**AC servo motor with holding brake, 0.85 kW**

**Who and why**
- We sell amplifiers and motors to builders of machine tools, transfer lines and robots.
- They need a motor for feed axes and vertical axes that bolts onto mounts they already have.
- Longer, stronger motors on the same flange will follow and should share tooling.

**Performance**
- 5.39 N m continuous in 40 °C air, on a 400 × 400 × 20 mm steel plate; 13.8 N m peak
- 1,500 rpm rated, 3,000 rpm maximum
- Our amplifier: 400 V, 3.5 A rated, 8.5 A peak
- Shaft end: 490 N across, 98 N along, either way
- Power-off brake: 19.6 N m, for holding only; released by 24 V ±10%; at most 1.5° of shaft play when held
- Position feedback: 1,048,576 counts a turn, 5 V, one serial pair

**Must fit**
- Flange 130 mm square; pilot 110 h7 × 6 mm; four 9 mm holes on a 145 mm circle
- Shaft tip 58 mm ahead of the mounting face: 19 h6 × 40 mm, 5 × 5 × 25 key, M5 thread 12 mm deep
- Room for an optional 28 × 45 × 7 oil seal
- Our cables, all from one side: power, MIL-DTL-5015 size 18, four pins; brake, size 10 bayonet, two pins; feedback, size 10 bayonet, ten pins

**Limits**
- 200 mm behind the mounting face
- Within the 130 mm square, except on the connector side: up to 115 mm above the shaft axis
- 8.5 kg
- IP67 except at the shaft; coolant splash is normal

**Business**
- 20,000 a year
- Factory cost €190 or less, complete and tested

The designer's answer:

**What the shaft end asks**

The bearings stand at 11.5 and 122 mm behind the mounting face (centres). With 490 N at the tip, the front one carries 490 × 180/110.5 = 798 N and the rear one 308 N. At the 19 mm step the bending stress is 490 × 40/673 = 29 MPa. Strength is easy. The hard parts are torque, heat, and an encoder that feels micrometres.

**1. Torque inside a 130 mm square**

The rotor is 84 mm over its magnets and the stack 32 mm long. The air-gap shear is 5.39/(π/2 × 0.084² × 0.032) = 15 kPa rated and 39 kPa at peak, which surface magnets can give. I use twelve teeth and ten poles, with one coil per tooth for short end turns. Cogging repeats every 6°, so two magnet rows stand 3° apart. The magnets are N45SH, 4 mm thick, under a 0.25 mm glass band. The running gap is 0.75 mm.

**2. Copper that a needle can't reach**

A one-piece stator wound through its bore needs a lane of about 3 mm between coils. Here it is 1 mm, so each coil would lose 1 mm of its 4.7 to 6.2 mm build, and the bore would need open slots. Instead the teeth are one star, joined at the bore by 0.6 mm bridges. Bobbins are wound outside, pushed on radially, and a yoke ring slides over them. The price is some flux lost through the bridges.

Each coil has 80 turns of 0.56 mm wire. Four in series give 4 × 80 × 0.112 × 0.0175/0.246 = 2.55 Ω a phase, so hot copper loses 3 × 3.5² × 2.55 × 1.43 = 134 W at the rated current.

**3. A shrink fit that heat undoes**

The yoke is up to 0.09 mm larger than its aluminium frame. That grip is gone after 0.09/(120 × 11·10⁻⁶) = 68 K of warming. So epoxy is drawn in and cured at 150 °C. It fills the gap that opens when hot, keys into twelve channels in the yoke, and carries heat from the coils.

The frame is a 6063-T6 extrusion with a 3 mm wall round the stack. A cast frame would need a tool for each motor length; this one is sawn longer. Four M6 screws at each end stand on a 136 mm circle, turned 15° from the mounting holes to clear them.

**4. Shaft push kept away from the encoder**

A 6206 in the flange takes thrust both ways. Its inner ring sits between the shaft's collar and a spiral ring; its outer ring stands 0.25 mm proud and is clamped by a sprung plate. The rear 6204 floats against a wave washer, which takes up the shaft's growth.

**5. A brake wrapped round the rear bearing**

Behind the rear bearing, the brake would need another casting with a 5 mm wall, and would lose 8 mm of overlap. That is 13 mm longer: it fits 200 mm, but the extra casting adds cost. In front of the bearing, the brake centres on the 55 mm bearing boss and overlaps the bearing by 8 mm.

Six springs of 136 N press an 88 mm disc between two plates: 816 × 2 × 0.0406 × 0.35 = 23 N m. The air gap is 0.15 mm, set by three ground spacers. A wider gap would allow more wear but weakens the coil's pull.

**6. Counts of 0.11 µm**

At 18 mm radius one count is 2π × 18/1,048,576 = 0.11 µm. A disc on the motor shaft would follow the floating rear bearing, where 10 µm of side movement is about 90 counts. So the 40 mm glass disc has its own spindle in two preloaded 688 bearings. An Oldham coupling drives it, with 1.6 mm of end float. Its PEEK slider has 3.92 mm slots on 4 mm tongues, so it starts without backlash.

**7. Water out, three cables in**

- O-rings of 1.5 mm cord in 1.2 mm grooves seal both frame ends; flat gaskets are squeezed from 1 to 0.8 mm.
- Encoder cover, power pad and brake plate seat metal to metal beside their gaskets, which sets the squeeze; under the two flanged receptacles, screw torque sets it. On the connector box these bare ledges also earth the pad and plate.
- The power pad is a separate lid, so the box can be cored from above.
- Three phase leads of 0.75 mm² end in a keyed plug on a ring-shaped board behind the winding. Their loops lie along the housing wall, clear of the rotor, and let the receptacle lie beside the box while it is plugged in. Earth has its own screw.

**Making, at 20,000 a year**

- Front flange: A356, gravity die cast for its 12 mm plate, then turned.
- Rear housing, encoder cover, pad, encoder body: A380 die castings with draft, and stock on the faces that are machined. The housing's 22 fins run along the die's opening.
- Star, yoke and rotor sheets: stamped 0.5 mm M400-50A, 64 of each, bonded.
- Bobbins: injection moulded PPS-GF40.
- Shaft: C45, turned, journals ground.
- Brake body and hub: sintered steel. Armature and fixed plate: S235, blanked and ground. Disc: hot-pressed phenolic (bakelite) lining compound.
- Bought: bearings, magnets, read head, glass disc, receptacles, plugs, seals, screws.

**Assembly and service**

1. Stack the star, push on the wound bobbins, slide on the yoke and solder the board. Shrink into the frame, pot and cure.
2. Build the rotor on its shaft; magnetise and balance it.
3. Clamp the front bearing in the flange and press this end onto the shaft. Fit the spiral ring through the seal recess.
4. Guide the stator over the rotor and fit the front screws.
5. Key and bond the brake hub. Gauge the brake's gap and screw the brake into the housing. Release it with 24 V, so the disc can centre, and slide both on.
6. Press on the rear bearing with the shaft's shoulder on the anvil, so no force passes through the balls.
7. Fit the calibrated encoder, set its zero, and close the cover.
8. Fit the brake connector, pad, earth, phase plug and power receptacle; test.

Four cover screws, one plug and three encoder screws free the encoder from behind. Its zero must then be set again.

**Check against the brief**

- Continuous 5.39 N m: to be tested. I estimate 5.8 N m at 3.5 A, and a winding near 116 °C when it gives 5.39 N m.
- Peak 13.8 N m: to be tested. The estimate is 14.0 at 8.5 A, a thin margin; if it falls short, the stack must grow.
- 1,500 and 3,000 rpm: to be tested. I estimate 340 V between lines at top speed.
- Shaft loads: met; 29 MPa in bending, about 61 at the 0.8 mm fillet, against some 200 in fatigue for C45. Thrust ends at the front bearing, rated 19.5 kN.
- Brake torque: not shown; 23 N m assumes a friction of 0.35. The lining must keep a friction of 0.30, measured new and hot, or the springs must be stronger.
- Release at 21.6 V: to be tested. I estimate 1,080 N of pull, hot and across the widest gap of 0.19 mm, against 816 N.
- Held play: 1.5° isn't assured. As drawn it is 0.19/21.5 + 0.4/48.8 rad = 1.0°: half in the spline, half at the armature's spacers. General tolerances allow 2.0°; ±0.05 mm on these widths would hold 1.4°.
- Feedback: resolution and interface met (20 bits, 5 V, one RS-485 pair); accuracy to be tested.
- Mounting, cables: met, at the brief's sizes, all three receptacles on top. Seal room: met, 45 × 7 mm, but the drawings still need an H8 on the seat and a ground h11 on the shaft's 28 mm under the lip.
- Length behind the face: met, 173 of 200 mm. Height above the axis: met, 104 of 115 mm. Width: met, 130 of 130 mm.
- Mass: met, 7.5 of 8.5 kg.
- IP67, coolant splash: to be tested.
- Shared tooling: met for frame profile, end castings and sheet dies. Longer motors need their own bobbins, magnets and shaft.
- Cost: not costed. The extruded frame, single casting for brake and rear bearing, and stamped flat parts serve it, but parts, assembly and testing must be priced against €190 before release.

**Trade-offs I accept, and what stays open**

- The brake's small gap leaves little for wear, so it must not be used for routine stopping.
- The phase header is rated 8.5 A, exactly the peak, and may reach about 101 °C against its limit of 105 °C. Open: watch it in the heat run; if it gets hotter, a higher-rated header must replace it.
- Only 1.6 mm of aluminium lies between a frame screw's thread and the groove in its rail. Open: samples must bear the full tightening torque, or that groove must go.

design.py (build123d, millimetres) builds the pieces and their assembly, and ends with product, the parts list, where each made piece names the folder of its shop programs. Its other words: bodies: what moves as one, the first standing still; joins: how the copies of a body hold; joints: a tree, each at 0 in the pose drawn; stops: copies that meet at the end of a range; springs: their two ends; cables: drawn only; order: each copy with the way it comes from, and how far; show: about six seconds of the product at work; stands: false if it is held, hung or bolted down; mounted: what a wall, door or bench holds; in_place: wound, tied or threaded where it sits; carries: the load of its use; yearly: how many are made in a year; spec: the ratings, loads, sizes and flows of such a product; drives: what moves each axis; tolerances: datums, sizes and fits that matter, by piece. Part 1 of 3:

FILE: design.py
"""AC servo motor, 130 mm flange, 0.85 kW at 1500 rpm, 400 V, with holding brake and 20-bit encoder."""
from functools import cache
from math import cos, radians, sin, tan

from build123d import *

# Pieces are drawn in the motor's frame: Z runs rearward along the shaft from the mounting face, Y is up.

# Die castings
DRAFT, CORE_DRAFT, LONG_DRAFT = 1, 2, 0.6
STOCK, POURED_STOCK = 0.5, 1.1  # left on faces that are machined: pressure and gravity die castings
LEAD_IN, EDGE_BREAK, GLUE_GAP, GRIP = 0.5, 0.3, 0.03, 0.02
CLEARANCE = {3: 3.4, 4: 4.5, 6: 6.6}
PITCH = {3: 0.5, 4: 0.7, 5: 0.8, 6: 1}

# Front flange: pilot 110 h7, four holes of 9 on PCD 145
FLANGE, FLANGE_CORNERS, FLANGE_BLEND, FLANGE_T = 130, 165, 15, 12
PILOT_D, PILOT_BORE, PILOT_Z = 110, 100, -6
BOLT_CIRCLE, BOLT_HOLE, JACK_ANGLE = 145, 9, 53
POCKET_Z, WEB_Z, NOSE_D = 0.5, 5, 65
PAD_W, PAD_Z, PAD_ANGLE, PAD_BLEND = 14, -3, 30, 1.5
SEAL_D, SEAL_Z, LIP_D, LIP_Z = 45, 1, 38, 2.5  # seat of the optional 28 x 45 x 7 oil seal
NOTCH_W, NOTCH_Z = 12, 7
SPIGOT_BORE, SPIGOT_L, SPIGOT_PLAY = 110, 5, 0.04
WINDING_BORE, WINDING_BORE_Z = 112, 13.5  # turned clear of the potted end turns
CORD, GROOVE_W, GROOVE_DEPTH = 1.5, 2, 1.2  # O-rings

# Stator frame
FRAME_D, FRAME_Z0, FRAME_Z1 = 126, 17.5, 64.5
RAIL_IN, RAIL_OUT, RAIL_FIN, RAIL_GROOVE, TIE_GROOVE = 27, 39, 2, 7, 1.5
TIE_CIRCLE, TIE_ANGLE, TIE_THREAD = 136, 30, 17
FRAME_BORE, REGISTER_D = 118, 123

# Rear housing
HOUSING_PLATE_Z, EAR_Z, DRUM_Z, FIN_Z, HOUSING_Z1 = 69.5, 75.5, 99.5, 128, 137
DRUM_D, FINNED_D, NECK_D, STRIP_W, KEYWAY_D = 129.4, 118, 84, 46, 11.4
FIN_PITCH, FIN_T, FIN_COUNT, FIN_LOW = 6, 2.6, 11, -24
WALL, END_WALL = 4, 5
BOX_W, BOX_Z0, BOX_TOP = 47, 65.5, 72
LEDGE_X = 21.3  # pad and brake plate seat on two bare ledges beside their gasket, which earth them
TOWER_W, TOWER_TOP, POWER_Z = 35.6, 80.5, 83
WELL_W, WELL_Z0, WELL_Z1, WELL_FLOOR_Z = 37, 69, 99, 86.5
LUG_X, LUG_Y, LUG_REACH, LUG_W, LUG_T = 45, 25, 51, 14, 4
BOSS_D, BOSS_Z = 55, 115  # carries the rear bearing and centres the brake
EARTH_Y, EARTH_Z = 64, 91.5

# Covers, gaskets and receptacles
GASKET_T, GASKET_SET, GASKET_D = 1, 0.8, 81.8  # 50 Shore A, free and clamped; outside of the cover's gasket
COVER_D, COVER_BORE, COVER_Z1, COVER_WALL = 80.8, 75, 173, 3
PORT_W, PORT_X, PORT_Z, PORT_TOP, PORT_HOLE, PORT_SCREWS = 24, -18, 161, 40.5, 17, 17.6
PLATE_W, PLATE_L, PLATE_T, PLATE_Z, PLATE_SCREWS = 46, 25, 1.52, 115.5, (38, 17)
BRAKE_PORT_X, BRAKE_PORT_D = 8.5, 12
BRAKE_PORT_FLAT = 5.4  # keeps the receptacle from turning in its plate
POWER_FLANGE, POWER_FLANGE_T, POWER_SCREWS, POWER_SHELL, POWER_TOP = 34.6, 3.2, 27, 28.6, 104  # MIL-DTL-5015 size 18
POWER_PINS, POWER_PIN_D = 6.4, 2.4
SIGNAL_SHELL, SIGNAL_FLANGE_T, ENCODER_TOP, BRAKE_TOP = 16.4, 2, 51, 81

# Shaft: end 19 h6 x 40 with DIN 6885 key 5 x 5 x 25 and M5 thread
TIP_Z, SHOULDER_Z, TIP_D, SHOULDER_D, TIP_THREAD = -58, -18, 19, 28, 12
OUTPUT_KEY, OUTPUT_KEY_DEPTH, KEY_ANGLE = (5, 5, 25), 3, 20
COLLAR_D, CORE_SEAT_D, HUB_SEAT_D, TAIL_D, TAIL_Z = 37, 30, 26, 15, 132
ROTOR_KEY, HUB_KEY, KEY_DEPTH = (8, 7, 28), (8, 7, 14), 4
TONGUE_W, TONGUE_L = 4, 4
FRONT_CLIP, HUB_CLIP, BEARING_CLIP, CLIP_T, CLIP_GROOVE = 28.6, 24.9, 19, 1.2, 1.3  # roots of DIN 471 grooves

# Bearings: bore, outside, width, outside of the inner ring
B6206, B6204, B688 = (30, 62, 16, 40), (20, 47, 14, 28.6), (8, 16, 5, 10.6)
FRONT_BEARING_Z, REAR_BEARING_Z, ENCODER_BEARING_Z = 3.5, 115, 145.5
RETAINER_T, RETAINER_BORE, RETAINER_R, RETAINER_NIP = 1.9, 53, 37, 0.25  # the outer ring stands proud of its seat, and the retainer springs over it
WAVE_T, WAVE_GAP, WAVE_PRELOAD = 0.5, 2, 0.3
ENCODER_WAVE_T, ENCODER_WAVE_GAP = 0.2, 1.5

# Stator and rotor: 12 teeth, 10 poles
# The teeth are one star, joined at the bore by thin bridges. It takes twelve wound bobbins from outside, and then the yoke.
SHEET, SHEETS, STACK_Z0 = 0.5, 64, 27
STATOR_D, STATOR_BORE, STATOR_SHRINK, TEETH = 120, 86, 0.09, 12
TOOTH_W, TOOTH_END, TOOTH_PLAY, YOKE_X = 12, 53, 0.02, 52
SHOE_W, SHOE_X, SHOE_ARC, BRIDGE = 17, 44.4, 26, 0.6
CHANNEL_W, CHANNEL_DEPTH = 4, 0.8  # lead the resin along the frame, and clock the stack in its fixture
LINER, SADDLE, INNER_CHEEK, OUTER_CHEEK, BOBBIN_PLAY, COIL_BUILD = 0.95, 1.5, 7.5, 9, 0.1, (4.7, 6.2)
BOBBIN_FILLET, BOBBIN_DRAFT, BOBBIN_END_PLAY = 0.5, 0.6, 0.25
GATE_POCKET_W, GATE_POCKET = 5, 0.6  # the gate's vestige stays under the cheek's end, on which the potting cup seats
TAIL_X, TAIL_Y, WIRE_D = 50, 3.5, 0.8  # tinned wire ends
POTTING_D, POTTING_BORE = 110, 88  # in front of the stack
POLES, CORE_D, MAGNET_T, MAGNET_ARC, BAND_T = 10, 76, 4, 32, 0.25
SKEW = 3  # between the two rows of magnets: half a period of the cogging
CORE_HOLE, CORE_HOLE_R, RING_D, RING_T, RING_PRESS = 10, 26.5, 83, 2.66, 0.05
BOARD_T, WIRING_D, WIRING_BORE = 1.6, 110, 64
PHASE_PIN_Y, PHASE_PITCH, PHASE_HOLE, PEG_X, PEG_Y, PEG_HOLE = 35, 3, 1.02, 3.85, 4.32, 3  # Micro-Fit 3.0 header
PHASE_WAYS, PHASE_PIN, PHASE_TERMINAL = (-2, -1, 0, 1, 2), 0.64, 2  # every other way is used, for creepage

# Holding brake, 19.6 N m, 24 V
BRAKE_D, BRAKE_BORE, BRAKE_L, BRAKE_GAP = 105, 43, 30, 0.15
BRAKE_SEAT_PLAY, BRAKE_SEAT_L = 0.15, 8.6  # on the boss; its floor ends the float of the rear bearing
WINDOW_IN, WINDOW_OUT, WINDOW_DEPTH, LEAD_SLOT, BRAKE_SOCKET_Z = 35, 45, 23.5, 6, 111
SPRING_R, SPRING_POCKET, SPRING_DEPTH = 29.5, 7.8, 16
SPRING_D, SPRING_WIRE, SPRING_COILS, SPRING_FREE = 7.4, 1.4, 7, 21.4
ARMATURE_T, DISC_T, FIXED_PLATE_T, PLATE_BORE, FIXED_PLATE_HOLE = 4.5, 6, 4.5, 48, 4.8
DISC_D, LINING_BORE, DISC_RELIEF = 88, 74, 0.5
SPACER_D, SPACER_R, SPACER_ANGLE = 7, 48.8, 30
HUB_Z, HUB_Z1, HUB_L, HUB_CONE = 74.5, 88.5, 13.9, 1.5
SPLINE_ROOT, SPLINE_TIP, SPLINES, SPLINE_PLAY = 20, 23, 12, 0.15
BRAKE_SCREW_R, BRAKE_SCREW_ANGLE, BRAKE_SCREW_SINK = 31.5, 30, 4.5

# Encoder
ENCODER_FLANGE_T, ENCODER_D, ENCODER_WALL, ENCODER_Z1 = 3, 60, 2.5, 163
ENCODER_SCREW_R, ENCODER_SCREW_ANGLE, POST_R, POST_ANGLE = 33.8, 90, 25.5, 90
SLIDER_D, SLIDER_BORE, SLIDER_WEB, SLIDER_FLOAT, SLIDER_NIP = 16, 12, 1.8, 0.8, 0.08  # the slider nips the tongues, so it has no backlash
CODE_DISC_D, CODE_DISC_BORE, CODE_DISC_T, CODE_DISC_Z, DISC_HUB_Z1 = 40, 11.6, 1, 160.5, 162
TRACK_R, CENTRING = 18, 0.15  # the disc is shifted until its tracks run true, and then bonded
READ_HEAD_Y, READ_HEAD_Z, READ_HEAD_SCREWS, READ_HEAD_T, READ_GAP = -16, 154.5, 16, 2, 1.5
BOARD_BORE, BOARD_NOTCH, SOCKET_R, SOCKET_ANGLE, HEAD_SOCKET_R = 10, 12, 25.5, 30, 12

# Inner connectors, each deep, wide and high: socket, plug, and their depth when mated
GH_4, GH_6 = ((4.1, 8.25, 4.25), (5.7, 6.25, 3), 6.7), ((4.1, 10.75, 4.25), (5.7, 8.75, 3), 6.7)
PH_2, MICRO_FIT_5 = ((6, 5.9, 4.5), (6.85, 4.8, 3.3), 8), ((9.9, 18.65, 4.37), (14, 15.85, 3.3), 17)

LABEL_T, LABEL_CORNER = 0.1, 1

# Stations that follow from the sizes above
STACK_L = SHEETS * SHEET
STACK_Z1 = STACK_Z0 + STACK_L
COLLAR_Z0, COLLAR_Z1 = FRONT_BEARING_Z + B6206[2], STACK_Z0 - RING_T
REGISTER_Z = FRAME_Z1 + SPIGOT_L
POTTING_Z, WIRING_Z = STACK_Z0 - OUTER_CHEEK, STACK_Z1 + OUTER_CHEEK
BRAKE_Z1 = FIN_Z - END_WALL
BRAKE_Z0 = BRAKE_Z1 - BRAKE_L
ARMATURE_Z = BRAKE_Z0 - BRAKE_GAP - ARMATURE_T
DISC_Z = ARMATURE_Z - DISC_T
FIXED_PLATE_Z = DISC_Z - FIXED_PLATE_T
SPACER_L = BRAKE_Z0 - DISC_Z
REAR_BEARING_Z1 = REAR_BEARING_Z + B6204[2]
ENCODER_Z0 = REAR_BEARING_Z1 + WAVE_GAP
ENCODER_SPACER_Z = ENCODER_BEARING_Z + B688[2]
ENCODER_BEARING_Z1 = ENCODER_SPACER_Z + ENCODER_WAVE_GAP + B688[2]
SLIDER_Z, SLIDER_L = TAIL_Z + SLIDER_FLOAT, 2 * TONGUE_L + SLIDER_WEB
JAW_R = (SLIDER_D + SLIDER_BORE) / 4
ENCODER_HEAD_Z = SLIDER_Z + SLIDER_L + SLIDER_FLOAT
ENCODER_SHAFT_Z1 = ENCODER_BEARING_Z1 + 3
COVER_Z0 = HOUSING_Z1 + GASKET_SET
BOX_SEAT = BOX_TOP - GASKET_SET
KEYWAYS = [  # width (P9), floor above the axis, from, to; the output keyway runs out through the tip
    (OUTPUT_KEY[0] - GRIP, TIP_D / 2 - OUTPUT_KEY_DEPTH, TIP_Z - OUTPUT_KEY[0], TIP_Z + OUTPUT_KEY[2]),
    (ROTOR_KEY[0] - GRIP, CORE_SEAT_D / 2 - KEY_DEPTH, STACK_Z0 + 1, STACK_Z0 + 1 + ROTOR_KEY[2]),
    (HUB_KEY[0] - GRIP, HUB_SEAT_D / 2 - KEY_DEPTH, HUB_Z, HUB_Z + HUB_KEY[2]),
]
STANDING, HANGING = (Align.CENTER, Align.CENTER, Align.MIN), (Align.CENTER, Align.CENTER, Align.MAX)


def polar(radius, angle):
    return radius * cos(radians(angle)), radius * sin(radians(angle))


def circle_of(radius, count, start=0):
    return [polar(radius, start + 360 * k / count) for k in range(count)]


def corners_of(width, length, x=0, y=0):
    return [(x + i * width / 2, y + j * length / 2) for i, j in ((-1, -1), (1, -1), (1, 1), (-1, 1))]


def mirrored(points):
    """The other half of an outline that is symmetric about its second axis."""
    return [(-x, *rest) for x, *rest in points[::-1]]


def slope(length, angle):
    return length * tan(radians(angle))


# Hole patterns: X, Y on end faces; X, Z on faces that look up
BOLT_HOLES, JACK_HOLES = circle_of(BOLT_CIRCLE / 2, 4, 45), circle_of(BOLT_CIRCLE / 2, 4, JACK_ANGLE)
TIE_HOLES = circle_of(TIE_CIRCLE / 2, 4, TIE_ANGLE)
RETAINER_HOLES = circle_of(RETAINER_R, 3, PAD_ANGLE)
LUG_HOLES = [(-LUG_X, LUG_Y), (-LUG_Y, -LUG_X), (LUG_X, -LUG_Y), (LUG_Y, LUG_X)]
SPRING_HOLES, SPACER_HOLES = circle_of(SPRING_R, 6), circle_of(SPACER_R, 3, SPACER_ANGLE)
BRAKE_HOLES = circle_of(BRAKE_SCREW_R, 3, BRAKE_SCREW_ANGLE)
ENCODER_HOLES, POST_HOLES = circle_of(ENCODER_SCREW_R, 3, ENCODER_SCREW_ANGLE), circle_of(POST_R, 3, POST_ANGLE)
READ_HEAD_HOLES = [(side * READ_HEAD_SCREWS / 2, READ_HEAD_Y) for side in (1, -1)]
POWER_HOLES = corners_of(POWER_SCREWS, POWER_SCREWS, 0, POWER_Z)
PLATE_HOLES = corners_of(*PLATE_SCREWS, 0, PLATE_Z)
PORT_HOLES = corners_of(PORT_SCREWS, PORT_SCREWS, PORT_X, PORT_Z)


def outline(points, plane=Plane.XY):
    """A closed outline through (x, y) or (x, y, corner radius)."""
    clockwise = sum(a[0] * b[1] - b[0] * a[1] for a, b in zip(points, [*points[1:], points[0]])) < 0
    with BuildSketch(plane) as sketch:
        Polygon(*[point[:2] for point in points[::-1 if clockwise else 1]], align=None)
        for x, y, radius in (point for point in points if len(point) > 2):
            fillet(sketch.vertices().sort_by_distance((x, y, 0))[0], radius)
    return sketch.sketch


def half_section(*points):
    """Half a section through the axis, as (radius, z), ready to revolve."""
    return outline(points, Plane.XZ)


def level(y):
    """The face at height y that looks up; a place (X, Z) on it is (X, -Z)."""
    return Plane((0, y, 0), x_dir=(1, 0, 0), z_dir=(0, 1, 0))


def on_level(y, places):
    return [level(y).location * Pos(x, -z) for x, z in places]


def on_face(z, places, rearward=True):
    return [Pos(x, y, z) * Rot(0 if rearward else 180, 0, 0) for x, y in places]


def drilled_depth(thread, depth):
    return depth + 3 * PITCH[thread]


def tapped(thread, depth):
    """The room of a blind tapped hole, from z = 0 down."""
    core, floor = (thread - PITCH[thread]) / 2, -drilled_depth(thread, depth)
    with BuildPart() as hole:
        revolve(half_section((0, 0), (thread / 2, 0), (thread / 2, -depth), (core, -depth), (core, floor), (0, floor - slope(core, 31))), Axis.Z)
    return hole.part


def drafted(sketch, height, angle):
    """A prism on the sketch whose sides lean in by the angle."""
    base = Plane(sketch.face())
    with BuildPart() as prism:
        extrude(sketch, height)
        draft([face for face in prism.faces() if abs(face.normal_at().dot(base.z_dir)) < 0.01], base, angle if height > 0 else -angle)
    return prism.part


def ring(outside, bore, length):
    with BuildPart() as part:
        with BuildSketch():
            Circle(outside / 2)
            Circle(bore / 2, mode=Mode.SUBTRACT)
        extrude(amount=length)
    return part.part


def rim_at(part, z):
    """The outline of the part's widest face across the axis at that station."""
    faces = [face for face in part.faces().filter_by(Plane.XY) if abs(face.center().Z - z) < 0.001]
    return max((face.outer_wire() for face in faces), key=lambda wire: wire.length)


def rail_pad(side, z):
    """The foot of one rail of the frame: side 1 carries a screw, side -1 is plain."""
    root = FRAME_D / 2 - 17
    return outline([(root, side * RAIL_IN), (FLANGE / 2, side * RAIL_IN, 1), (FLANGE / 2, side * RAIL_OUT, 1), (root, side * RAIL_OUT)], Plane.XY.offset(z))


# ---------------------------------------------------------------- front flange

FLANGE_Z1 = FRAME_Z0 + SPIGOT_L
FLANGE_GROOVE_Z = FRAME_Z0 + 1.2
FLANGE_FACE = [(PILOT_D / 2 - LEAD_IN, PILOT_Z), (PILOT_D / 2, PILOT_Z + LEAD_IN), (PILOT_D / 2, 0), (FLANGE_CORNERS / 2 + 1, 0)]
FLANGE_SEAL_SEAT = [
    (SEAL_D / 2 + LEAD_IN, PILOT_Z), (SEAL_D / 2, PILOT_Z + LEAD_IN), (SEAL_D / 2, SEAL_Z),
    (LIP_D / 2 + EDGE_BREAK, SEAL_Z), (LIP_D / 2, SEAL_Z + EDGE_BREAK), (LIP_D / 2, LIP_Z + 1),
]
FLANGE_SPIGOT = [
    (FRAME_BORE / 2 - LEAD_IN, FLANGE_Z1), ((FRAME_BORE - SPIGOT_PLAY) / 2, FLANGE_Z1 - LEAD_IN),
    ((FRAME_BORE - SPIGOT_PLAY) / 2, FRAME_Z0), (FLANGE_CORNERS / 2 - 5, FRAME_Z0),
]
FLANGE_BOSS_Z = COLLAR_Z0 - RETAINER_NIP
FLANGE_BEARING_SEAT = [
    (RETAINER_R + 6, FLANGE_BOSS_Z), (B6206[1] / 2 + LEAD_IN, FLANGE_BOSS_Z), (B6206[1] / 2, FLANGE_BOSS_Z - LEAD_IN), (B6206[1] / 2, FRONT_BEARING_Z),
    (B6206[1] / 2 - 4, FRONT_BEARING_Z), (B6206[1] / 2 - 5, LIP_Z), (LIP_D / 2 - 2, LIP_Z),
]
FLANGE_WINDING_BORE = [(WINDING_BORE / 2, FLANGE_Z1), (WINDING_BORE / 2, WINDING_BORE_Z), (WINDING_BORE / 2 - 2, WINDING_BORE_Z - 2)]
RETAINER_THREAD = 8


@cache
def flange_casting():
    """The flange as it leaves the die, which parts at the back of the plate."""
    nose_rise, boss_r, boss_z = POCKET_Z - PILOT_Z, B6206[1] / 2 + 4, FLANGE_BOSS_Z + POURED_STOCK
    with BuildSketch(Plane.XY.offset(FLANGE_T)) as plate:
        Rectangle(FLANGE, FLANGE)
        Circle(FLANGE_CORNERS / 2, mode=Mode.INTERSECT)
        fillet(plate.vertices(), FLANGE_BLEND)
    with BuildSketch(Plane.XY.offset(NOTCH_Z)) as notch:
        with Locations((TIE_HOLES[0][0] + NOTCH_W / 2, TIE_HOLES[0][1])):
            SlotCenterToCenter(NOTCH_W, NOTCH_W)
    with BuildPart() as casting:
        add(drafted(plate.sketch, -FLANGE_T - POURED_STOCK, DRAFT))
        revolve(half_section((0, PILOT_Z), (PILOT_D / 2 + POURED_STOCK, PILOT_Z), (PILOT_D / 2 + POURED_STOCK + 0.2, 0), (0, 0)), Axis.Z)
        # collar, spigot and the feet of the rails
        revolve(half_section(
            (0, FLANGE_T), (FRAME_D / 2, FLANGE_T), (FRAME_D / 2 - 0.1, FRAME_Z0 + POURED_STOCK), (FRAME_BORE / 2 + POURED_STOCK + 0.2, FRAME_Z0 + POURED_STOCK),
            (FRAME_BORE / 2 + POURED_STOCK, FLANGE_Z1), (0, FLANGE_Z1)), Axis.Z)
        with PolarLocations(0, 4):
            add([drafted(rail_pad(side, FLANGE_T), FRAME_Z0 + POURED_STOCK - FLANGE_T, DRAFT) for side in (1, -1)])
        # pocket in the pilot, with three pads over the retainer's screws
        revolve(half_section(
            (NOSE_D / 2, PILOT_Z), (PILOT_BORE / 2, PILOT_Z), (PILOT_BORE / 2 - slope(nose_rise, 4), POCKET_Z, 1.5),
            (NOSE_D / 2 + slope(nose_rise, 4), POCKET_Z, 1.5)), Axis.Z, mode=Mode.SUBTRACT)
        flank = [(PAD_W / 2, PAD_Z, PAD_BLEND), (PAD_W / 2 + slope(POCKET_Z - PAD_Z, 8), POCKET_Z, PAD_BLEND), (PAD_W / 2 + 3, POCKET_Z), (PAD_W / 2 + 3, POCKET_Z + 1)]
        section = outline([*flank, *mirrored(flank)], Plane.YZ.offset(NOSE_D / 2 - 3))
        pad = extrude(section, (PILOT_BORE - NOSE_D) / 2 + 5, mode=Mode.PRIVATE)
        with PolarLocations(0, 3, PAD_ANGLE):
            add(pad)
        # hollow for the end turns, round the bearing's boss
        revolve(half_section(
            (0, FLANGE_Z1), (SPIGOT_BORE / 2, FLANGE_Z1), (SPIGOT_BORE / 2 - slope(FLANGE_Z1 - WEB_Z, 2.5), WEB_Z, 2),
            (boss_r + slope(boss_z - WEB_Z, 2.5), WEB_Z, 2), (boss_r, boss_z), (0, boss_z)), Axis.Z, mode=Mode.SUBTRACT)
        with Locations(on_face(WEB_Z - 1, RETAINER_HOLES)):
            Cone(5, 4.3, boss_z - WEB_Z + 1, align=STANDING)
        seal_r, lip_r, seat_r = (size / 2 - POURED_STOCK for size in (SEAL_D, LIP_D, B6206[1]))
        revolve(half_section(
            (0, PILOT_Z), (seal_r, PILOT_Z), (seal_r - 0.4, SEAL_Z - POURED_STOCK, 1.5), (lip_r, SEAL_Z - POURED_STOCK), (lip_r - 0.2, LIP_Z),
            (lip_r, FRONT_BEARING_Z + POURED_STOCK), (seat_r - 0.7, FRONT_BEARING_Z + POURED_STOCK, 1.5), (seat_r, boss_z), (0, boss_z)),
            Axis.Z, mode=Mode.SUBTRACT)
        # notches for the heads of the frame screws
        with PolarLocations(0, 4):
            add(drafted(notch.sketch, -NOTCH_Z - 2 * POURED_STOCK, -3), mode=Mode.SUBTRACT)
    return casting.part


def make_front_flange():
    with BuildPart() as flange:
        add(flange_casting())
        revolve(half_section(*FLANGE_FACE, (FLANGE_FACE[-1][0], PILOT_Z)), Axis.Z, mode=Mode.SUBTRACT)
        revolve(half_section(*FLANGE_SEAL_SEAT, (0, LIP_Z + 1), (0, PILOT_Z)), Axis.Z, mode=Mode.SUBTRACT)
        revolve(half_section(*FLANGE_SPIGOT, (FLANGE_SPIGOT[-1][0], FLANGE_Z1)), Axis.Z, mode=Mode.SUBTRACT)
        revolve(half_section(*FLANGE_BEARING_SEAT, (LIP_D / 2 - 2, FLANGE_Z1), (RETAINER_R + 6, FLANGE_Z1)), Axis.Z, mode=Mode.SUBTRACT)
        revolve(half_section(*FLANGE_WINDING_BORE, (FLANGE_WINDING_BORE[-1][0], FLANGE_Z1)), Axis.Z, mode=Mode.SUBTRACT)
        with Locations((0, 0, FLANGE_GROOVE_Z)):
            add(ring(FRAME_BORE + 2, FRAME_BORE - 2 * GROOVE_DEPTH, GROOVE_W), mode=Mode.SUBTRACT)
        chamfer(rim_at(flange.part, 0).edges(), EDGE_BREAK)
        for places, diameter in ((BOLT_HOLES, BOLT_HOLE), (JACK_HOLES, 4)):  # both mouths are broken
            with Locations(on_face(0, places, rearward=False) + on_face(FLANGE_T, places)):
                Hole(diameter / 2, FLANGE_T)
                Cone(diameter / 2, diameter / 2 + EDGE_BREAK, EDGE_BREAK, align=HANGING, mode=Mode.SUBTRACT)
        with Locations(TIE_HOLES):
            Hole(CLEARANCE[6] / 2)
        with Locations(on_face(FLANGE_BOSS_Z, RETAINER_HOLES)):
            add(tapped(4, RETAINER_THREAD), mode=Mode.SUBTRACT)
    return flange.part


def make_bearing_retainer():
    with BuildPart() as retainer:
        with BuildSketch() as plate:
            Circle(B6206[1] / 2 + 4)
            with Locations(RETAINER_HOLES):
                Circle(5.2)
            fillet(plate.vertices(), 3)
            Circle(RETAINER_BORE / 2, mode=Mode.SUBTRACT)
            with Locations(RETAINER_HOLES):
                Circle(CLEARANCE[4] / 2, mode=Mode.SUBTRACT)
        extrude(amount=RETAINER_T)
    return retainer.part


# ---------------------------------------------------------------- stator frame

FRAME_INSIDE = [
    (STATOR_D / 2 + LEAD_IN, REGISTER_Z), (STATOR_D / 2, REGISTER_Z - LEAD_IN), (STATOR_D / 2, STACK_Z0), (FRAME_BORE / 2, STACK_Z0),
    (FRAME_BORE / 2, FRAME_Z0 + LEAD_IN), (FRAME_BORE / 2 + LEAD_IN, FRAME_Z0),
]
FRAME_SPIGOT = [
    (REGISTER_D / 2 - LEAD_IN, REGISTER_Z), ((REGISTER_D - SPIGOT_PLAY) / 2, REGISTER_Z - LEAD_IN),
    ((REGISTER_D - SPIGOT_PLAY) / 2, FRAME_Z1), (FLANGE_CORNERS / 2 - 5, FRAME_Z1),
]


def frame_profile():
    """The extrusion: a tube with two three-finned rails on each side, one of them with a screw port."""
    groove = (RAIL_OUT - RAIL_IN - 3 * RAIL_FIN) / 2
    with BuildSketch() as profile:
        Circle(FRAME_D / 2)
        with PolarLocations(0, 4):
            for side, depth in ((1, TIE_GROOVE), (-1, RAIL_GROOVE)):
                with Locations((FLANGE / 2, side * (RAIL_IN + RAIL_OUT) / 2)):
                    Rectangle(20, RAIL_OUT - RAIL_IN, align=(Align.MAX, Align.CENTER))
                    with GridLocations(0, groove + RAIL_FIN, 1, 2):
                        Rectangle(2 * depth, groove, mode=Mode.SUBTRACT)
        fillet([corner for corner in profile.vertices() if Vector(corner).length > FRAME_D / 2 + 0.1 or abs(corner.Y) > 1], 0.6)
        Circle(FRAME_BORE / 2 - STOCK, mode=Mode.SUBTRACT)
        with Locations(TIE_HOLES):
            Circle((6 - PITCH[6]) / 2, mode=Mode.SUBTRACT)
    return profile.sketch


def make_stator_frame():
    with BuildPart() as frame:
        extrude(frame_profile().moved(Pos(0, 0, FRAME_Z0)), REGISTER_Z - FRAME_Z0)
        revolve(half_section(*FRAME_INSIDE, (0, FRAME_Z0), (0, REGISTER_Z)), Axis.Z, mode=Mode.SUBTRACT)
        revolve(half_section(*FRAME_SPIGOT, (FRAME_SPIGOT[-1][0], REGISTER_Z)), Axis.Z, mode=Mode.SUBTRACT)
        with Locations(on_face(FRAME_Z1, TIE_HOLES) + on_face(FRAME_Z0, TIE_HOLES, rearward=False)):
            add(tapped(6, TIE_THREAD), mode=Mode.SUBTRACT)
    return frame.part


# ---------------------------------------------------------------- rear housing

HOUSING_GROOVE_Z = FRAME_Z1 + 1.5
HOUSING_REGISTER = [(REGISTER_D / 2 + LEAD_IN, FRAME_Z1), (REGISTER_D / 2, FRAME_Z1 + LEAD_IN), (REGISTER_D / 2, REGISTER_Z + 0.5), (REGISTER_D / 2 - 2, REGISTER_Z + 0.5)]
HOUSING_BEARING_SEAT = [(B6204[1] / 2, BOSS_Z), (B6204[1] / 2, HOUSING_Z1 - LEAD_IN), (B6204[1] / 2 + LEAD_IN, HOUSING_Z1)]
NECK_WALL_Z = HOUSING_Z1 - END_WALL
LUG_THREAD, BOX_THREAD = 6.5, 6.8


def lug_outline(z):
    """One of the four lugs that carry the encoder cover; both its flanks run into the neck."""
    low, high = LUG_Y - LUG_W / 2, LUG_Y + LUG_W / 2
    return outline([(-26, low), (-LUG_REACH, low, 3), (-LUG_REACH, high, 5), (-22, high)], Plane.XY.offset(z))


@cache
def housing_room():
    """What the main core forms: the room for wiring and brake, round the bearing's boss."""
    front, wide, narrow, neck = FRAME_Z1 - 1, DRUM_D / 2 - WALL, FINNED_D / 2 - WALL, NECK_D / 2 - WALL
    step_z, end_z, wall_z, boss = DRUM_Z - WALL, PLATE_Z - 6, BRAKE_Z1 + STOCK, BOSS_D / 2 + STOCK
    with BuildPart() as channel:  # under the box
        revolve(half_section((45, step_z - 3), (wide - 0.9, step_z - 3), (wide - 1.4, end_z, 1.5), (45, end_z)), Axis.Z)
        add(drafted(outline(corners_of(WELL_W + 2, 40, 0, 55), Plane.XY.offset(step_z - 3)), 20, CORE_DRAFT), mode=Mode.INTERSECT)
    with BuildPart() as room:
        revolve(half_section(
            (0, front), (wide + 0.3, front), (wide + 0.3 - slope(step_z - front, CORE_DRAFT), step_z, 2), (narrow, step_z, 1),
            (narrow - slope(wall_z - step_z, CORE_DRAFT), wall_z, 1), (neck, wall_z, 1), (neck - 0.5, NECK_WALL_Z, 1.5),
            (boss + slope(NECK_WALL_Z - BOSS_Z, CORE_DRAFT), NECK_WALL_Z, 1.5), (boss, BOSS_Z + 1.3), (boss - 1.3, BOSS_Z), (0, BOSS_Z)), Axis.Z)
        bridge = outline(corners_of(18, 11.5, BRAKE_SCREW_R + 1), Plane.XY.offset(NECK_WALL_Z + 1))
        with PolarLocations(0, 3, BRAKE_SCREW_ANGLE):  # bridges that the brake is screwed to
            add(drafted(bridge, BRAKE_Z1 - STOCK - NECK_WALL_Z - 1, 5), mode=Mode.SUBTRACT)
        with PolarLocations(0, 4):  # hollows in the lugs
            deep = [(-LUG_X + 4.5, LUG_Y - 3.8, 1.5), (-24, LUG_Y - 3.8), (-24, LUG_Y + 2), (-30, LUG_Y + 3.8), (-LUG_X + 4.5, LUG_Y + 3.8, 1.5)]
            add(drafted(outline(deep, Plane.XY.offset(BRAKE_Z1 - 1)), NECK_WALL_Z - BRAKE_Z1 + 0.5, 3))
            with Locations((-LUG_X + 2, LUG_Y - 1, BRAKE_Z1 - 1)):
                Cone(3.6, 3, 3.8, align=STANDING)
        add(channel.part)
    return room.part


def box_top(width, z0, z1):
    """A rectangle on the connector box, between two stations."""
    return outline(corners_of(width, z1 - z0, 0, -(z0 + z1) / 2))


def box_window(width, z0, z1, notch, screws):
    """The mouth of a well in the connector box, kept clear of its four screws."""
    with BuildSketch() as window:
        add(box_top(width, z0, z1))
        with Locations([(x, -at) for x, at in screws]):
            Circle(notch, mode=Mode.SUBTRACT)
        fillet(window.vertices(), 1.5)
    return window.sketch


def pad_window():
    return box_window(28, POWER_Z - 14, POWER_Z + 14, 4.4, POWER_HOLES)


def brake_window(notch):
    return box_window(WELL_W, PLATE_Z - 9.8, PLATE_Z + 9.5, notch, PLATE_HOLES)


@cache
def housing_wells():
    """What the top slide forms: the two wells of the box; the power well is open to the phase socket, and keeps a floor for the earth screw."""
    top, clear = BOX_TOP + 2, POWER_SCREWS / 2 - 3.2
    front, rear = clear - POWER_Z, -clear - POWER_Z
    side = [(clear, -WELL_Z0, 1), (clear, front, 2.5), (WELL_W / 2, front, 1.5), (WELL_W / 2, rear, 1.5), (clear, rear, 2.5), (clear, -WELL_Z1, 1.5)]
    with BuildPart() as wells:
        add(drafted(outline([*side, *mirrored(side)], level(top)), -20, DRAFT))
        add(drafted(level(EARTH_Y) * box_top(BOX_W, WELL_FLOOR_Z, WELL_Z1 + 1), -12, -CORE_DRAFT), mode=Mode.SUBTRACT)
        add(drafted(level(top) * brake_window(3.4), -25, DRAFT))
        with Locations(on_level(top, [(side * (WELL_W / 2 - 2), WELL_Z1 + 2.8) for side in (1, -1)])):  # core out the wall between them
            Cone(1.4, 1.8, 12, align=HANGING)
    return wells.part


def side_strip(z):
    """The straight strip between two rails."""
    root = DRUM_D / 2 - 10
    return outline([(root, -STRIP_W / 2), (FLANGE / 2, -STRIP_W / 2, 1), (FLANGE / 2, STRIP_W / 2, 1), (root, STRIP_W / 2)], Plane.XY.offset(z))


def front_edge_break():
    """What the chamfer mill takes off the front face, round drum, ears, feet and strips."""
    z = FRAME_Z1 + EDGE_BREAK
    with BuildPart() as wedge:
        revolve(half_section((DRUM_D / 2 - EDGE_BREAK, FRAME_Z1), (FLANGE_CORNERS / 2, FRAME_Z1), (FLANGE_CORNERS / 2, z), (DRUM_D / 2, z)), Axis.Z)
        with PolarLocations(0, 4):
            add([drafted(rail_pad(side, z), -EDGE_BREAK, 45) for side in (1, -1)], mode=Mode.SUBTRACT)
        with PolarLocations(0, 3, 180, 270):
            add(drafted(side_strip(z), -EDGE_BREAK, 45), mode=Mode.SUBTRACT)
    return wedge.part


def front_block(sketch, end):
    """A block that runs from the housing's front, through the parting, to the station end."""
    with BuildPart() as block:
        add(drafted(sketch, end - BOX_Z0, DRAFT))
        extrude(sketch, FRAME_Z1 - STOCK - BOX_Z0)
    return block.part


@cache
def housing_casting():
    """The housing as it leaves the die, which parts at the front of the box."""
    front, drum_r = FRAME_Z1 - STOCK, DRUM_D / 2
    tip_r = drum_r - slope(FIN_Z - BOX_Z0, DRAFT)
    ear, foot = front_block(rail_pad(1, BOX_Z0), EAR_Z), front_block(rail_pad(-1, BOX_Z0), HOUSING_PLATE_Z)
    strip = front_block(side_strip(BOX_Z0), HOUSING_PLATE_Z)
    with BuildPart() as gaps:  # the room between and beside the fins
        revolve(half_section(
            (FINNED_D / 2, DRUM_Z), (drum_r + 2, DRUM_Z), (drum_r + 2, FIN_Z + 1), (FINNED_D / 2 - slope(FIN_Z + 1 - DRUM_Z, DRAFT), FIN_Z + 1)), Axis.Z)
        with BuildSketch(Plane.XY.offset(DRUM_Z)):
            with PolarLocations(0, 2):
                with Locations([(-drum_r + 8, FIN_LOW + k * FIN_PITCH) for k in range(FIN_COUNT)]):
                    Rectangle(30, FIN_T)
        extrude(amount=FIN_Z + 2 - DRUM_Z, taper=DRAFT, mode=Mode.SUBTRACT)
    with BuildPart() as casting:
        revolve(half_section(
            (0, front), (drum_r, front), (tip_r, FIN_Z, 2), (NECK_D / 2, FIN_Z),
            (NECK_D / 2 - 0.3, HOUSING_Z1 + STOCK), (0, HOUSING_Z1 + STOCK)), Axis.Z)
        add(gaps.part, mode=Mode.SUBTRACT)
        with PolarLocations(0, 4):  # screw ears, feet of the plain rails, lugs for the cover
            add(ear)
            add(foot)
            add(drafted(lug_outline(FIN_Z - 1), HOUSING_Z1 + STOCK + 1 - FIN_Z, DRAFT))
        with PolarLocations(0, 3, 180, 270):  # straight strips on both sides and below
            add(strip)
        with Locations(on_face(EAR_Z, TIE_HOLES)):  # ways for the screws and their key
            Cone(KEYWAY_D / 2, KEYWAY_D / 2 + 0.45, DRUM_Z + 0.5 - EAR_Z, align=STANDING, mode=Mode.SUBTRACT)
        box = [(-BOX_W / 2, 50), (BOX_W / 2, 50), (BOX_W / 2, BOX_TOP + 1), (-BOX_W / 2, BOX_TOP + 1)]
        add(drafted(outline(box, Plane.XY.offset(BOX_Z0)), FIN_Z - BOX_Z0, LONG_DRAFT))
        add(housing_room(), mode=Mode.SUBTRACT)
        add(housing_wells(), mode=Mode.SUBTRACT)
        # cored: the bearing's seat and the holes of the frame and brake screws
        with Locations((0, 0, BOSS_Z)):
            Cone(B6204[1] / 2 - 0.9, B6204[1] / 2 - 0.25, HOUSING_Z1 + STOCK - BOSS_Z, align=STANDING, mode=Mode.SUBTRACT)
        with Locations(on_face(EAR_Z, TIE_HOLES)):
            Cone(2.4, 3, EAR_Z - BOX_Z0 - 1, align=HANGING, mode=Mode.SUBTRACT)
        with Locations(on_face(HOUSING_Z1 + STOCK, BRAKE_HOLES)):
            Cone(3.3, 3.6, BRAKE_SCREW_SINK, align=HANGING, mode=Mode.SUBTRACT)
            Cone(1.4, 2.1, 12, align=HANGING, mode=Mode.SUBTRACT)
        with Locations(on_face(HOUSING_Z1 + STOCK, LUG_HOLES)):
            Cone(1.25, 1.6, 7, align=HANGING, mode=Mode.SUBTRACT)
    return casting.part


def make_rear_housing():
    with BuildPart() as housing:
        add(housing_casting())
        with Locations((0, 0, FRAME_Z1 - 1), (0, 0, HOUSING_Z1 + 1)):
            Cylinder(FLANGE_CORNERS / 2, 2, mode=Mode.SUBTRACT)
        revolve(half_section(*HOUSING_REGISTER, (REGISTER_D / 2 - 2, FRAME_Z1)), Axis.Z, mode=Mode.SUBTRACT)
        revolve(half_section(*HOUSING_BEARING_SEAT, (0, HOUSING_Z1), (0, BOSS_Z)), Axis.Z, mode=Mode.SUBTRACT)
        with Locations((0, 0, HOUSING_GROOVE_Z)):
            add(ring(REGISTER_D + 2 * GROOVE_DEPTH, REGISTER_D - 2, GROOVE_W), mode=Mode.SUBTRACT)
        extrude(level(BOX_TOP) * box_top(BOX_W + 2, BOX_Z0 - 0.5, FIN_Z + 0.5), 2, mode=Mode.SUBTRACT)
        # the edges that facing and milling leave outside are broken
        add(front_edge_break(), mode=Mode.SUBTRACT)
        chamfer(rim_at(housing.part, HOUSING_Z1).edges(), EDGE_BREAK)
        chamfer(housing.faces().sort_by(Axis.Y)[-1].outer_wire().edges().filter_by(Axis.X), GASKET_SET + EDGE_BREAK)
        chamfer(housing.faces().sort_by(Axis.Y)[-1].outer_wire().edges().sort_by(SortBy.LENGTH)[-2:], EDGE_BREAK)
        extrude(level(BOX_SEAT) * box_top(2 * LEDGE_X, BOX_Z0 - 0.5, FIN_Z + 0.5), 2, mode=Mode.SUBTRACT)  # the gasket's seat
        with Locations((0, 0, BOSS_Z)):  # the brake's pilot and seat
            add(ring(BOSS_D + 31, BOSS_D, BRAKE_Z1 - BOSS_Z), mode=Mode.SUBTRACT)
        with Locations(on_level(BOX_SEAT, POWER_HOLES + PLATE_HOLES)):
            add(tapped(3, BOX_THREAD), mode=Mode.SUBTRACT)
        with Locations(on_level(EARTH_Y, [(0, EARTH_Z)])):
            Hole(2, 7)
        with Locations(on_face(EAR_Z, TIE_HOLES)):
            Hole(CLEARANCE[6] / 2, EAR_Z - FRAME_Z1)
        with Locations(on_face(HOUSING_Z1, BRAKE_HOLES)):
            CounterBoreHole(CLEARANCE[4] / 2, 4, BRAKE_SCREW_SINK, HOUSING_Z1 - BRAKE_Z1)
        with Locations(on_face(HOUSING_Z1, ENCODER_HOLES)):
            Hole(1.5, END_WALL + 1)
        with Locations(on_face(HOUSING_Z1, LUG_HOLES)):
            add(tapped(4, LUG_THREAD), mode=Mode.SUBTRACT)
    return housing.part


# ---------------------------------------------------------------- covers and gaskets

PORT_THREAD = 6
COVER_MOUTH = [  # the lugs seat on the housing; the gasket lies in a recess under the wall
    (GASKET_D / 2 + 1, HOUSING_Z1), (GASKET_D / 2 + 0.4, COVER_Z0), (COVER_BORE / 2 + LEAD_IN, COVER_Z0), (COVER_BORE / 2, COVER_Z0 + LEAD_IN),
    (COVER_BORE / 2, COVER_Z0 + 3), (COVER_BORE / 2 - 1, COVER_Z0 + 4),
]
COVER_PARTING = HOUSING_Z1 - STOCK


def port_block(z0, z1):
    """The block under the encoder receptacle, between two stations."""
    with BuildPart() as block:
        left, right, top = PORT_X - PORT_W / 2 - 0.2, PORT_X + PORT_W / 2 + 0.2, PORT_TOP + 0.8
        side_view = [(left, 18), (right, 18), (right, top), (left, top)]
        add(drafted(outline(side_view, Plane.XY.offset(z0)), z1 - z0, DRAFT))
    return block.part


@cache
def cover_room():
    """What the core forms: the room for the encoder, less the pad under the receptacle's screws."""
    front, ceiling, pad_z = COVER_PARTING, COVER_Z1 - COVER_WALL, PORT_Z - PORT_W / 2
    with BuildPart() as pad:
        side_view = [(PORT_X - 14, 45), (PORT_X - 14, 22), (PORT_X - 6, 22, 2), (PORT_X + 4, 30.5, 2), (PORT_X + 13, 30.5, 2), (PORT_X + 13, 45)]
        add(drafted(outline(side_view, Plane.XY.offset(ceiling)), pad_z - ceiling, CORE_DRAFT))
    with BuildPart() as room:
        mouth = COVER_BORE / 2 - 0.25
        revolve(half_section((0, front), (mouth, front), (mouth - slope(ceiling - front, 1.6), ceiling, 1.5), (0, ceiling)), Axis.Z)
        add(pad.part, mode=Mode.SUBTRACT)
    return room.part


def port_well():
    """What the slide forms under the encoder receptacle."""
    with BuildPart() as well:
        with Locations(on_level(PORT_TOP + 2, [(PORT_X, PORT_Z)])):
            Cone(PORT_HOLE / 2 - 0.9, PORT_HOLE / 2, 24, align=HANGING)
    return well.part


def port_relief():
    """What the slide forms in front of the block, whose face leans back to release it."""
    z = PORT_Z - PORT_W / 2
    with BuildPart() as relief:
        with BuildSketch(Plane.YZ.offset(PORT_X - PORT_W)):
            Polygon((15, z - 2), (15, z - slope(PORT_TOP - 15, 1.5)), (PORT_TOP + 3, z + slope(3, 1.5)), (PORT_TOP + 3, z - 2), align=None)
        extrude(amount=2 * PORT_W)
    return relief.part


@cache
def cover_casting():
    """The cover as it leaves the die, which parts at its mouth."""
    front = COVER_PARTING
    with BuildPart() as casting:
        add(port_block(PORT_Z - PORT_W / 2 - 1, COVER_Z1))
        add(port_relief(), mode=Mode.SUBTRACT)
        revolve(half_section((0, front), (COVER_D / 2, front), (COVER_D / 2 - slope(COVER_Z1 - front, DRAFT), COVER_Z1, 2.5), (0, COVER_Z1)), Axis.Z)
        with PolarLocations(0, 4):
            add(drafted(lug_outline(front), COVER_Z0 + LUG_T - front, DRAFT))
        add(cover_room(), mode=Mode.SUBTRACT)
        add(port_well(), mode=Mode.SUBTRACT)
    return casting.part


def make_encoder_cover():
    with BuildPart() as cover:
        add(cover_casting())
        with Locations((0, 0, HOUSING_Z1 - 1)):
            Cylinder(COVER_D, 2, mode=Mode.SUBTRACT)
        revolve(half_section(*COVER_MOUTH, (COVER_BORE / 2 - 1, HOUSING_Z1)), Axis.Z, mode=Mode.SUBTRACT)
        with Locations(on_face(COVER_Z0, LUG_HOLES)):
            Hole(CLEARANCE[4] / 2, LUG_T + 1)
        with Locations(on_level(PORT_TOP, [(PORT_X, PORT_Z)])):
            Box(PORT_W + 2, PORT_W + 2, 2, align=STANDING, mode=Mode.SUBTRACT)
        with Locations(on_level(PORT_TOP, PORT_HOLES)):
            add(tapped(3, PORT_THREAD), mode=Mode.SUBTRACT)
    return cover.part

PAD_H, PAD_END = TOWER_TOP - BOX_TOP, PLATE_Z - PLATE_L / 2 - 0.3


def make_connector_pad():
    """The tower under the power receptacle."""
    # its foot is the lid of the box, which can thus be cored out from above
    foot = [(x, POWER_Z - z, 1) for x, z in corners_of(PLATE_W + 0.6, PAD_END - BOX_Z0, 0, (BOX_Z0 + PAD_END) / 2)]
    tower = [(x, y, 1) for x, y in corners_of(TOWER_W, 2 * (POWER_Z - BOX_Z0) - 0.1)]
    with BuildPart() as pad:
        add(drafted(outline(foot), PLATE_T, CORE_DRAFT))
        add(drafted(outline(tower, Plane.XY.offset(PLATE_T)), PAD_H - PLATE_T, DRAFT))
        add(drafted(pad_window().moved(Pos(0, POWER_Z)), PAD_H, 3), mode=Mode.SUBTRACT)
        with GridLocations(POWER_SCREWS, POWER_SCREWS, 2, 2):
            Cone(CLEARANCE[3] / 2 + 0.35, CLEARANCE[3] / 2, PAD_H, align=STANDING, mode=Mode.SUBTRACT)
    return pad.part


def flatted_shank(play=0):
    """The section of the brake receptacle's shank."""
    with BuildSketch() as shank:
        Circle(BRAKE_PORT_D / 2 + play)
        with Locations((0, BRAKE_PORT_FLAT + play)):
            Rectangle(BRAKE_PORT_D, 2, align=(Align.CENTER, Align.MIN), mode=Mode.SUBTRACT)
    return shank.sketch


def make_brake_connector_plate():
    with BuildPart() as plate:
        with BuildSketch():
            RectangleRounded(PLATE_W, PLATE_L, 2)
            with GridLocations(*PLATE_SCREWS, 2, 2):
                Circle(CLEARANCE[3] / 2, mode=Mode.SUBTRACT)
            with Locations((BRAKE_PORT_X, 0)):
                add(flatted_shank(0.1), mode=Mode.SUBTRACT)
        extrude(amount=PLATE_T)
    return plate.part


def make_receptacle_gasket(width, screws, bore):
    with BuildPart() as gasket:
        with BuildSketch():
            RectangleRounded(width, width, 2.5)
            with GridLocations(screws, screws, 2, 2):
                Circle(CLEARANCE[3] / 2, mode=Mode.SUBTRACT)
            Circle(bore / 2, mode=Mode.SUBTRACT)
        extrude(amount=GASKET_T)
    return gasket.part


def make_box_gasket():
    """One gasket under the pad and the brake plate; it passes inside the screws that stand near its edge."""
    hole, band = CLEARANCE[3], 3.2
    with BuildPart() as gasket:
        with BuildSketch():
            add(box_top(2 * LEDGE_X - 0.6, BOX_Z0, FIN_Z))
            for (x, z), (across, along) in zip(POWER_HOLES[:2] + PLATE_HOLES, ((0, 4), (0, 4), (-4, 0), (4, 0), (4, -4), (-4, -4))):
                with Locations((x + across / 2, along / 2 - z)):
                    RectangleRounded(hole + abs(across), hole + abs(along), hole / 2 - 0.1, mode=Mode.SUBTRACT)
            with Locations([(x, -z) for x, z in POWER_HOLES[2:]]):
                Circle(hole / 2, mode=Mode.SUBTRACT)
            add(box_window(28, WELL_Z0, POWER_Z + 14, hole / 2 + band, POWER_HOLES), mode=Mode.SUBTRACT)
            add(brake_window(hole / 2 + band), mode=Mode.SUBTRACT)
        extrude(amount=GASKET_T)
    return gasket.part


def make_cover_gasket():
    return ring(GASKET_D, COVER_BORE + 0.4, GASKET_T)


# ---------------------------------------------------------------- shaft and rotor

FRONT_CLIP_Z = FRONT_BEARING_Z - CLIP_GROOVE
JOURNAL_Z0, JOURNAL_Z1 = FRONT_CLIP_Z - 2.5, TAIL_Z - 0.2
FRONT_JOURNAL, REAR_JOURNAL = B6206[0] + 0.01, B6204[0] + 0.01  # the middle of k6
SHAFT_FRONT = [
    (TIP_D / 2 - 1, TIP_Z), (TIP_D / 2, TIP_Z + 1), (TIP_D / 2, SHOULDER_Z, 0.8), (SHOULDER_D / 2 - LEAD_IN, SHOULDER_Z), (SHOULDER_D / 2, SHOULDER_Z + LEAD_IN),
    (SHOULDER_D / 2, JOURNAL_Z0), (FRONT_JOURNAL / 2, JOURNAL_Z0 + 1), (FRONT_JOURNAL / 2, COLLAR_Z0), (COLLAR_D / 2, COLLAR_Z0),
]
SHAFT_REAR = [
    (TAIL_D / 2 - LEAD_IN, TAIL_Z + TONGUE_L), (TAIL_D / 2, TAIL_Z + TONGUE_L - LEAD_IN), (TAIL_D / 2, JOURNAL_Z1),
    (REAR_JOURNAL / 2 - LEAD_IN, JOURNAL_Z1), (REAR_JOURNAL / 2, JOURNAL_Z1 - LEAD_IN), (REAR_JOURNAL / 2, REAR_BEARING_Z),
    (HUB_SEAT_D / 2 - LEAD_IN, REAR_BEARING_Z), (HUB_SEAT_D / 2, REAR_BEARING_Z - LEAD_IN), (HUB_SEAT_D / 2, HUB_Z),
    (CORE_SEAT_D / 2 - LEAD_IN, HUB_Z), (CORE_SEAT_D / 2, HUB_Z - LEAD_IN), (CORE_SEAT_D / 2, COLLAR_Z1), (COLLAR_D / 2, COLLAR_Z1),
]
CLIP_GROOVES = [(FRONT_CLIP, FRONT_CLIP_Z), (HUB_CLIP, HUB_Z1), (BEARING_CLIP, REAR_BEARING_Z1)]


def make_shaft():
    with BuildPart() as shaft:
        revolve(half_section((0, TIP_Z), *SHAFT_FRONT, *SHAFT_REAR[::-1], (0, TAIL_Z + TONGUE_L)), Axis.Z)
        for root, z in CLIP_GROOVES:
            with Locations((0, 0, z)):
                add(ring(COLLAR_D, root, CLIP_GROOVE), mode=Mode.SUBTRACT)
        for width, floor, start, end in KEYWAYS:
            with BuildSketch(level(floor)):
                with Locations((0, -(start + end) / 2)):
                    SlotOverall(end - start, width, rotation=90)
            extrude(amount=KEY_DEPTH + 2, mode=Mode.SUBTRACT)
        with Locations([(0, side * (TONGUE_W + TAIL_D) / 2, TAIL_Z + TONGUE_L) for side in (1, -1)]):
            Box(2 * TAIL_D, TAIL_D, 2 * TONGUE_L, mode=Mode.SUBTRACT)
        with Locations(on_face(TIP_Z, [(0, 0)], rearward=False)):
            add(tapped(5, TIP_THREAD), mode=Mode.SUBTRACT)
    return shaft.part


def make_key(width, height, length, square_end=False):
    """Parallel key, DIN 6885: it lies along Z from the origin, on its underside."""
    with BuildPart() as key:
        with BuildSketch(level(0)):
            with Locations((0, -length / 2)):
                SlotOverall(length, width, rotation=90)
            if square_end:
                Rectangle(width, width, align=(Align.CENTER, Align.MAX))
        extrude(amount=height)
        chamfer(key.faces().sort_by(Axis.Y)[-1].edges(), 0.25)
    return key.part


def keyed_bore(diameter, key, play):
    """A bore with its DIN 6885 keyway."""
    top = diameter / 2 - KEY_DEPTH + key[1] + 0.3
    with BuildSketch() as bore:
        Circle(diameter / 2)
        with Locations((0, top / 2)):
            RectangleRounded(key[0] + play, top, 0.4)
    return bore.sketch


def make_rotor_lamination():
    """Its pips stand off the keyway by half the skew; the rear half of the stack is turned over."""
    with BuildPart() as lamination:
        with BuildSketch() as sheet:
            Circle(CORE_D / 2)
            with PolarLocations(CORE_D / 2, POLES, 180 / POLES + SKEW / 2):  # pips that space the magnets
                Rectangle(2.4, 2.4)
            fillet([corner for corner in sheet.vertices() if abs(corner.Y) > 1], 0.25)
            add(keyed_bore(CORE_SEAT_D + 0.05, ROTOR_KEY, 0.04), mode=Mode.SUBTRACT)
            with PolarLocations(CORE_HOLE_R, POLES // 2, 270):
                Circle(CORE_HOLE / 2, mode=Mode.SUBTRACT)
        extrude(amount=SHEET)
    return lamination.part


def make_magnet():
    with BuildPart() as magnet:
        section = half_section(*corners_of(MAGNET_T, STACK_L / 2, (CORE_D + MAGNET_T) / 2, STACK_L / 4))
        revolve(section.rotate(Axis.Z, -MAGNET_ARC / 2), Axis.Z, MAGNET_ARC)
    return magnet.part


def make_rotor_band():
    return ring(CORE_D + 2 * (MAGNET_T + BAND_T), CORE_D + 2 * MAGNET_T, STACK_L)


BALANCE_BORE = [((CORE_SEAT_D - RING_PRESS) / 2 + LEAD_IN, RING_T), ((CORE_SEAT_D - RING_PRESS) / 2, RING_T - LEAD_IN), ((CORE_SEAT_D - RING_PRESS) / 2, 0)]


def make_balance_ring():
    with BuildPart() as balance:
        revolve(half_section(*BALANCE_BORE, (RING_D / 2, 0), (RING_D / 2, RING_T)), Axis.Z)
    return balance.part


# ---------------------------------------------------------------- stator

HALF_PITCH = 180 / TEETH  # the first tooth stands at this angle, so a slot lies under the box
SHOE = [(SHOE_X, SHOE_W / 2), *(polar(STATOR_BORE / 2 + BRIDGE, angle) for angle in (SHOE_ARC / 2, HALF_PITCH))]
SLOT_CORNER = YOKE_X, slope(YOKE_X, HALF_PITCH)
BOBBIN_END = YOKE_X - BOBBIN_PLAY
COIL_X = SHOE_X + LINER, BOBBIN_END - LINER
CHEEKS = [  # of a bobbin: where each begins on the tooth, its width and its length
    (SHOE_X, 2 * slope(SHOE_X, HALF_PITCH) - 1, STACK_L + 2 * INNER_CHEEK),
    (COIL_X[1], 2 * slope(COIL_X[1], HALF_PITCH) - 0.4, STACK_L + 2 * OUTER_CHEEK),
]


def round_the_stator(*flank):
    """The outline in which every tooth has this flank on both sides, given from the tooth's end to the middle of the slot."""
    pitch = outline([(0, 0), *[(x, -y, *radius) for x, y, *radius in flank[::-1]], *flank])
    with BuildSketch() as sketch:
        with PolarLocations(0, TEETH):
            add(pitch)
    return sketch.sketch


def channels():
    with BuildSketch() as sketch:
        with PolarLocations(STATOR_D / 2, TEETH):
            RectangleRounded(2 * CHANNEL_DEPTH, CHANNEL_W, 0.5)
    return sketch.sketch


def make_stator_lamination():
    with BuildPart() as lamination:
        with BuildSketch():
            add(round_the_stator((TOOTH_END, TOOTH_W / 2, 0.5), (SHOE_X, TOOTH_W / 2, 0.25), *SHOE))
            Circle(STATOR_BORE / 2, mode=Mode.SUBTRACT)
        extrude(amount=SHEET)
    return lamination.part


def make_yoke_lamination():
    notch = TOOTH_W / 2 + TOOTH_PLAY
    with BuildPart() as lamination:
        with BuildSketch():
            Circle((STATOR_D + STATOR_SHRINK) / 2)
            add(round_the_stator((TOOTH_END + TOOTH_PLAY, notch, 0.3), (YOKE_X, notch, 0.3), SLOT_CORNER), mode=Mode.SUBTRACT)
            add(channels(), mode=Mode.SUBTRACT)
        extrude(amount=SHEET)
    return lamination.part


def coil_section(x, build=0):
    """The outside of the turns, or of the bobbin's sleeve under them, across the tooth at x."""
    with BuildSketch(Plane.YZ.offset(x)) as section:
        RectangleRounded(TOOTH_W + 2 * (LINER + build), STACK_L + 2 * (SADDLE + build), build + 1.5)
    return section.sketch


def bobbin_window(way):
    """The room of the tooth, from its waist out through one cheek."""
    waist = [(x, y, BOBBIN_FILLET) for x, y in corners_of(STACK_L + 2 * BOBBIN_END_PLAY, TOOTH_W + 2 * BOBBIN_PLAY)]
    return drafted(outline(waist, Plane.XY.offset((SHOE_X + BOBBIN_END) / 2)), way * (BOBBIN_END - SHOE_X) / 2, -BOBBIN_DRAFT)


def make_tooth_insulator():
    """A bobbin in one piece. It lies as it is moulded: X along the stack, Z outward along the tooth."""
    half, end = TOOTH_W / 2 + LINER, STACK_L / 2 + SADDLE
    crown = [(end, 0), (end - 0.1, half, 1.5)]
    with BuildPart() as bobbin:
        extrude(outline([*crown, *mirrored(crown)], Plane.XY.offset(SHOE_X)), BOBBIN_END - SHOE_X)
        for (_, width, length), back, face, way in zip(CHEEKS, (SHOE_X, BOBBIN_END), COIL_X, (-1, 1)):
            cheek = [(0, back), (width / 2, back), (width / 2, face + way * slope(width / 2, BOBBIN_DRAFT)), (0, face)]
            extrude(outline(cheek, Plane.YZ), length / 2, both=True)
        roots = bobbin.edges().filter_by_position(Axis.X, -end, end).filter_by_position(Axis.Y, 1, half + 0.1)
        roots = [edge for edge in roots if min(abs(edge.center().Z - face) for face in COIL_X) < 0.1]
        fillet(roots, BOBBIN_FILLET)
        mirror(about=Plane.XZ)
        add([bobbin_window(way) for way in (1, -1)], mode=Mode.SUBTRACT)
        mouths = [edge for back in bobbin.faces().filter_by(Plane.XY) for edge in back.inner_wires()[0].edges()]
        fillet(mouths, BOBBIN_FILLET + LINER - BOBBIN_PLAY)
        with BuildSketch(Plane.XY.offset(BOBBIN_END)):  # at both ends, so that the bobbin fits either way round
            with GridLocations(CHEEKS[1][2], 0, 2, 1):
                RectangleRounded(2 * GATE_POCKET, GATE_POCKET_W, BOBBIN_FILLET)
        extrude(amount=-2 * LINER, mode=Mode.SUBTRACT)
    return bobbin.part


def coil_tails():
    with BuildPart() as tails:
        with Locations([(TAIL_X, side * TAIL_Y, STACK_L / 2 + SADDLE + 2) for side in (1, -1)]):
            Cylinder(WIRE_D / 2, OUTER_CHEEK - SADDLE + BOARD_T - 1, align=STANDING)
    return tails.part


def coil_outside():
    with BuildPart() as outside:
        loft([coil_section(x, build) for x, build in zip(COIL_X, COIL_BUILD)], ruled=True)
        add(coil_tails())
    return outside.part


def make_stator_coil():
    """The room of 80 turns, laid in layers on the bobbin, about the middle of the stack, with both wire ends."""
    with BuildPart() as coil:
        add(coil_outside())
        extrude(coil_section(SHOE_X), YOKE_X - SHOE_X, mode=Mode.SUBTRACT)
        flanks = coil.faces().filter_by(Plane.YZ)
        fillet([edge for flank in flanks for edge in flank.inner_wires()[0].edges()], BOBBIN_FILLET)
    return coil.part
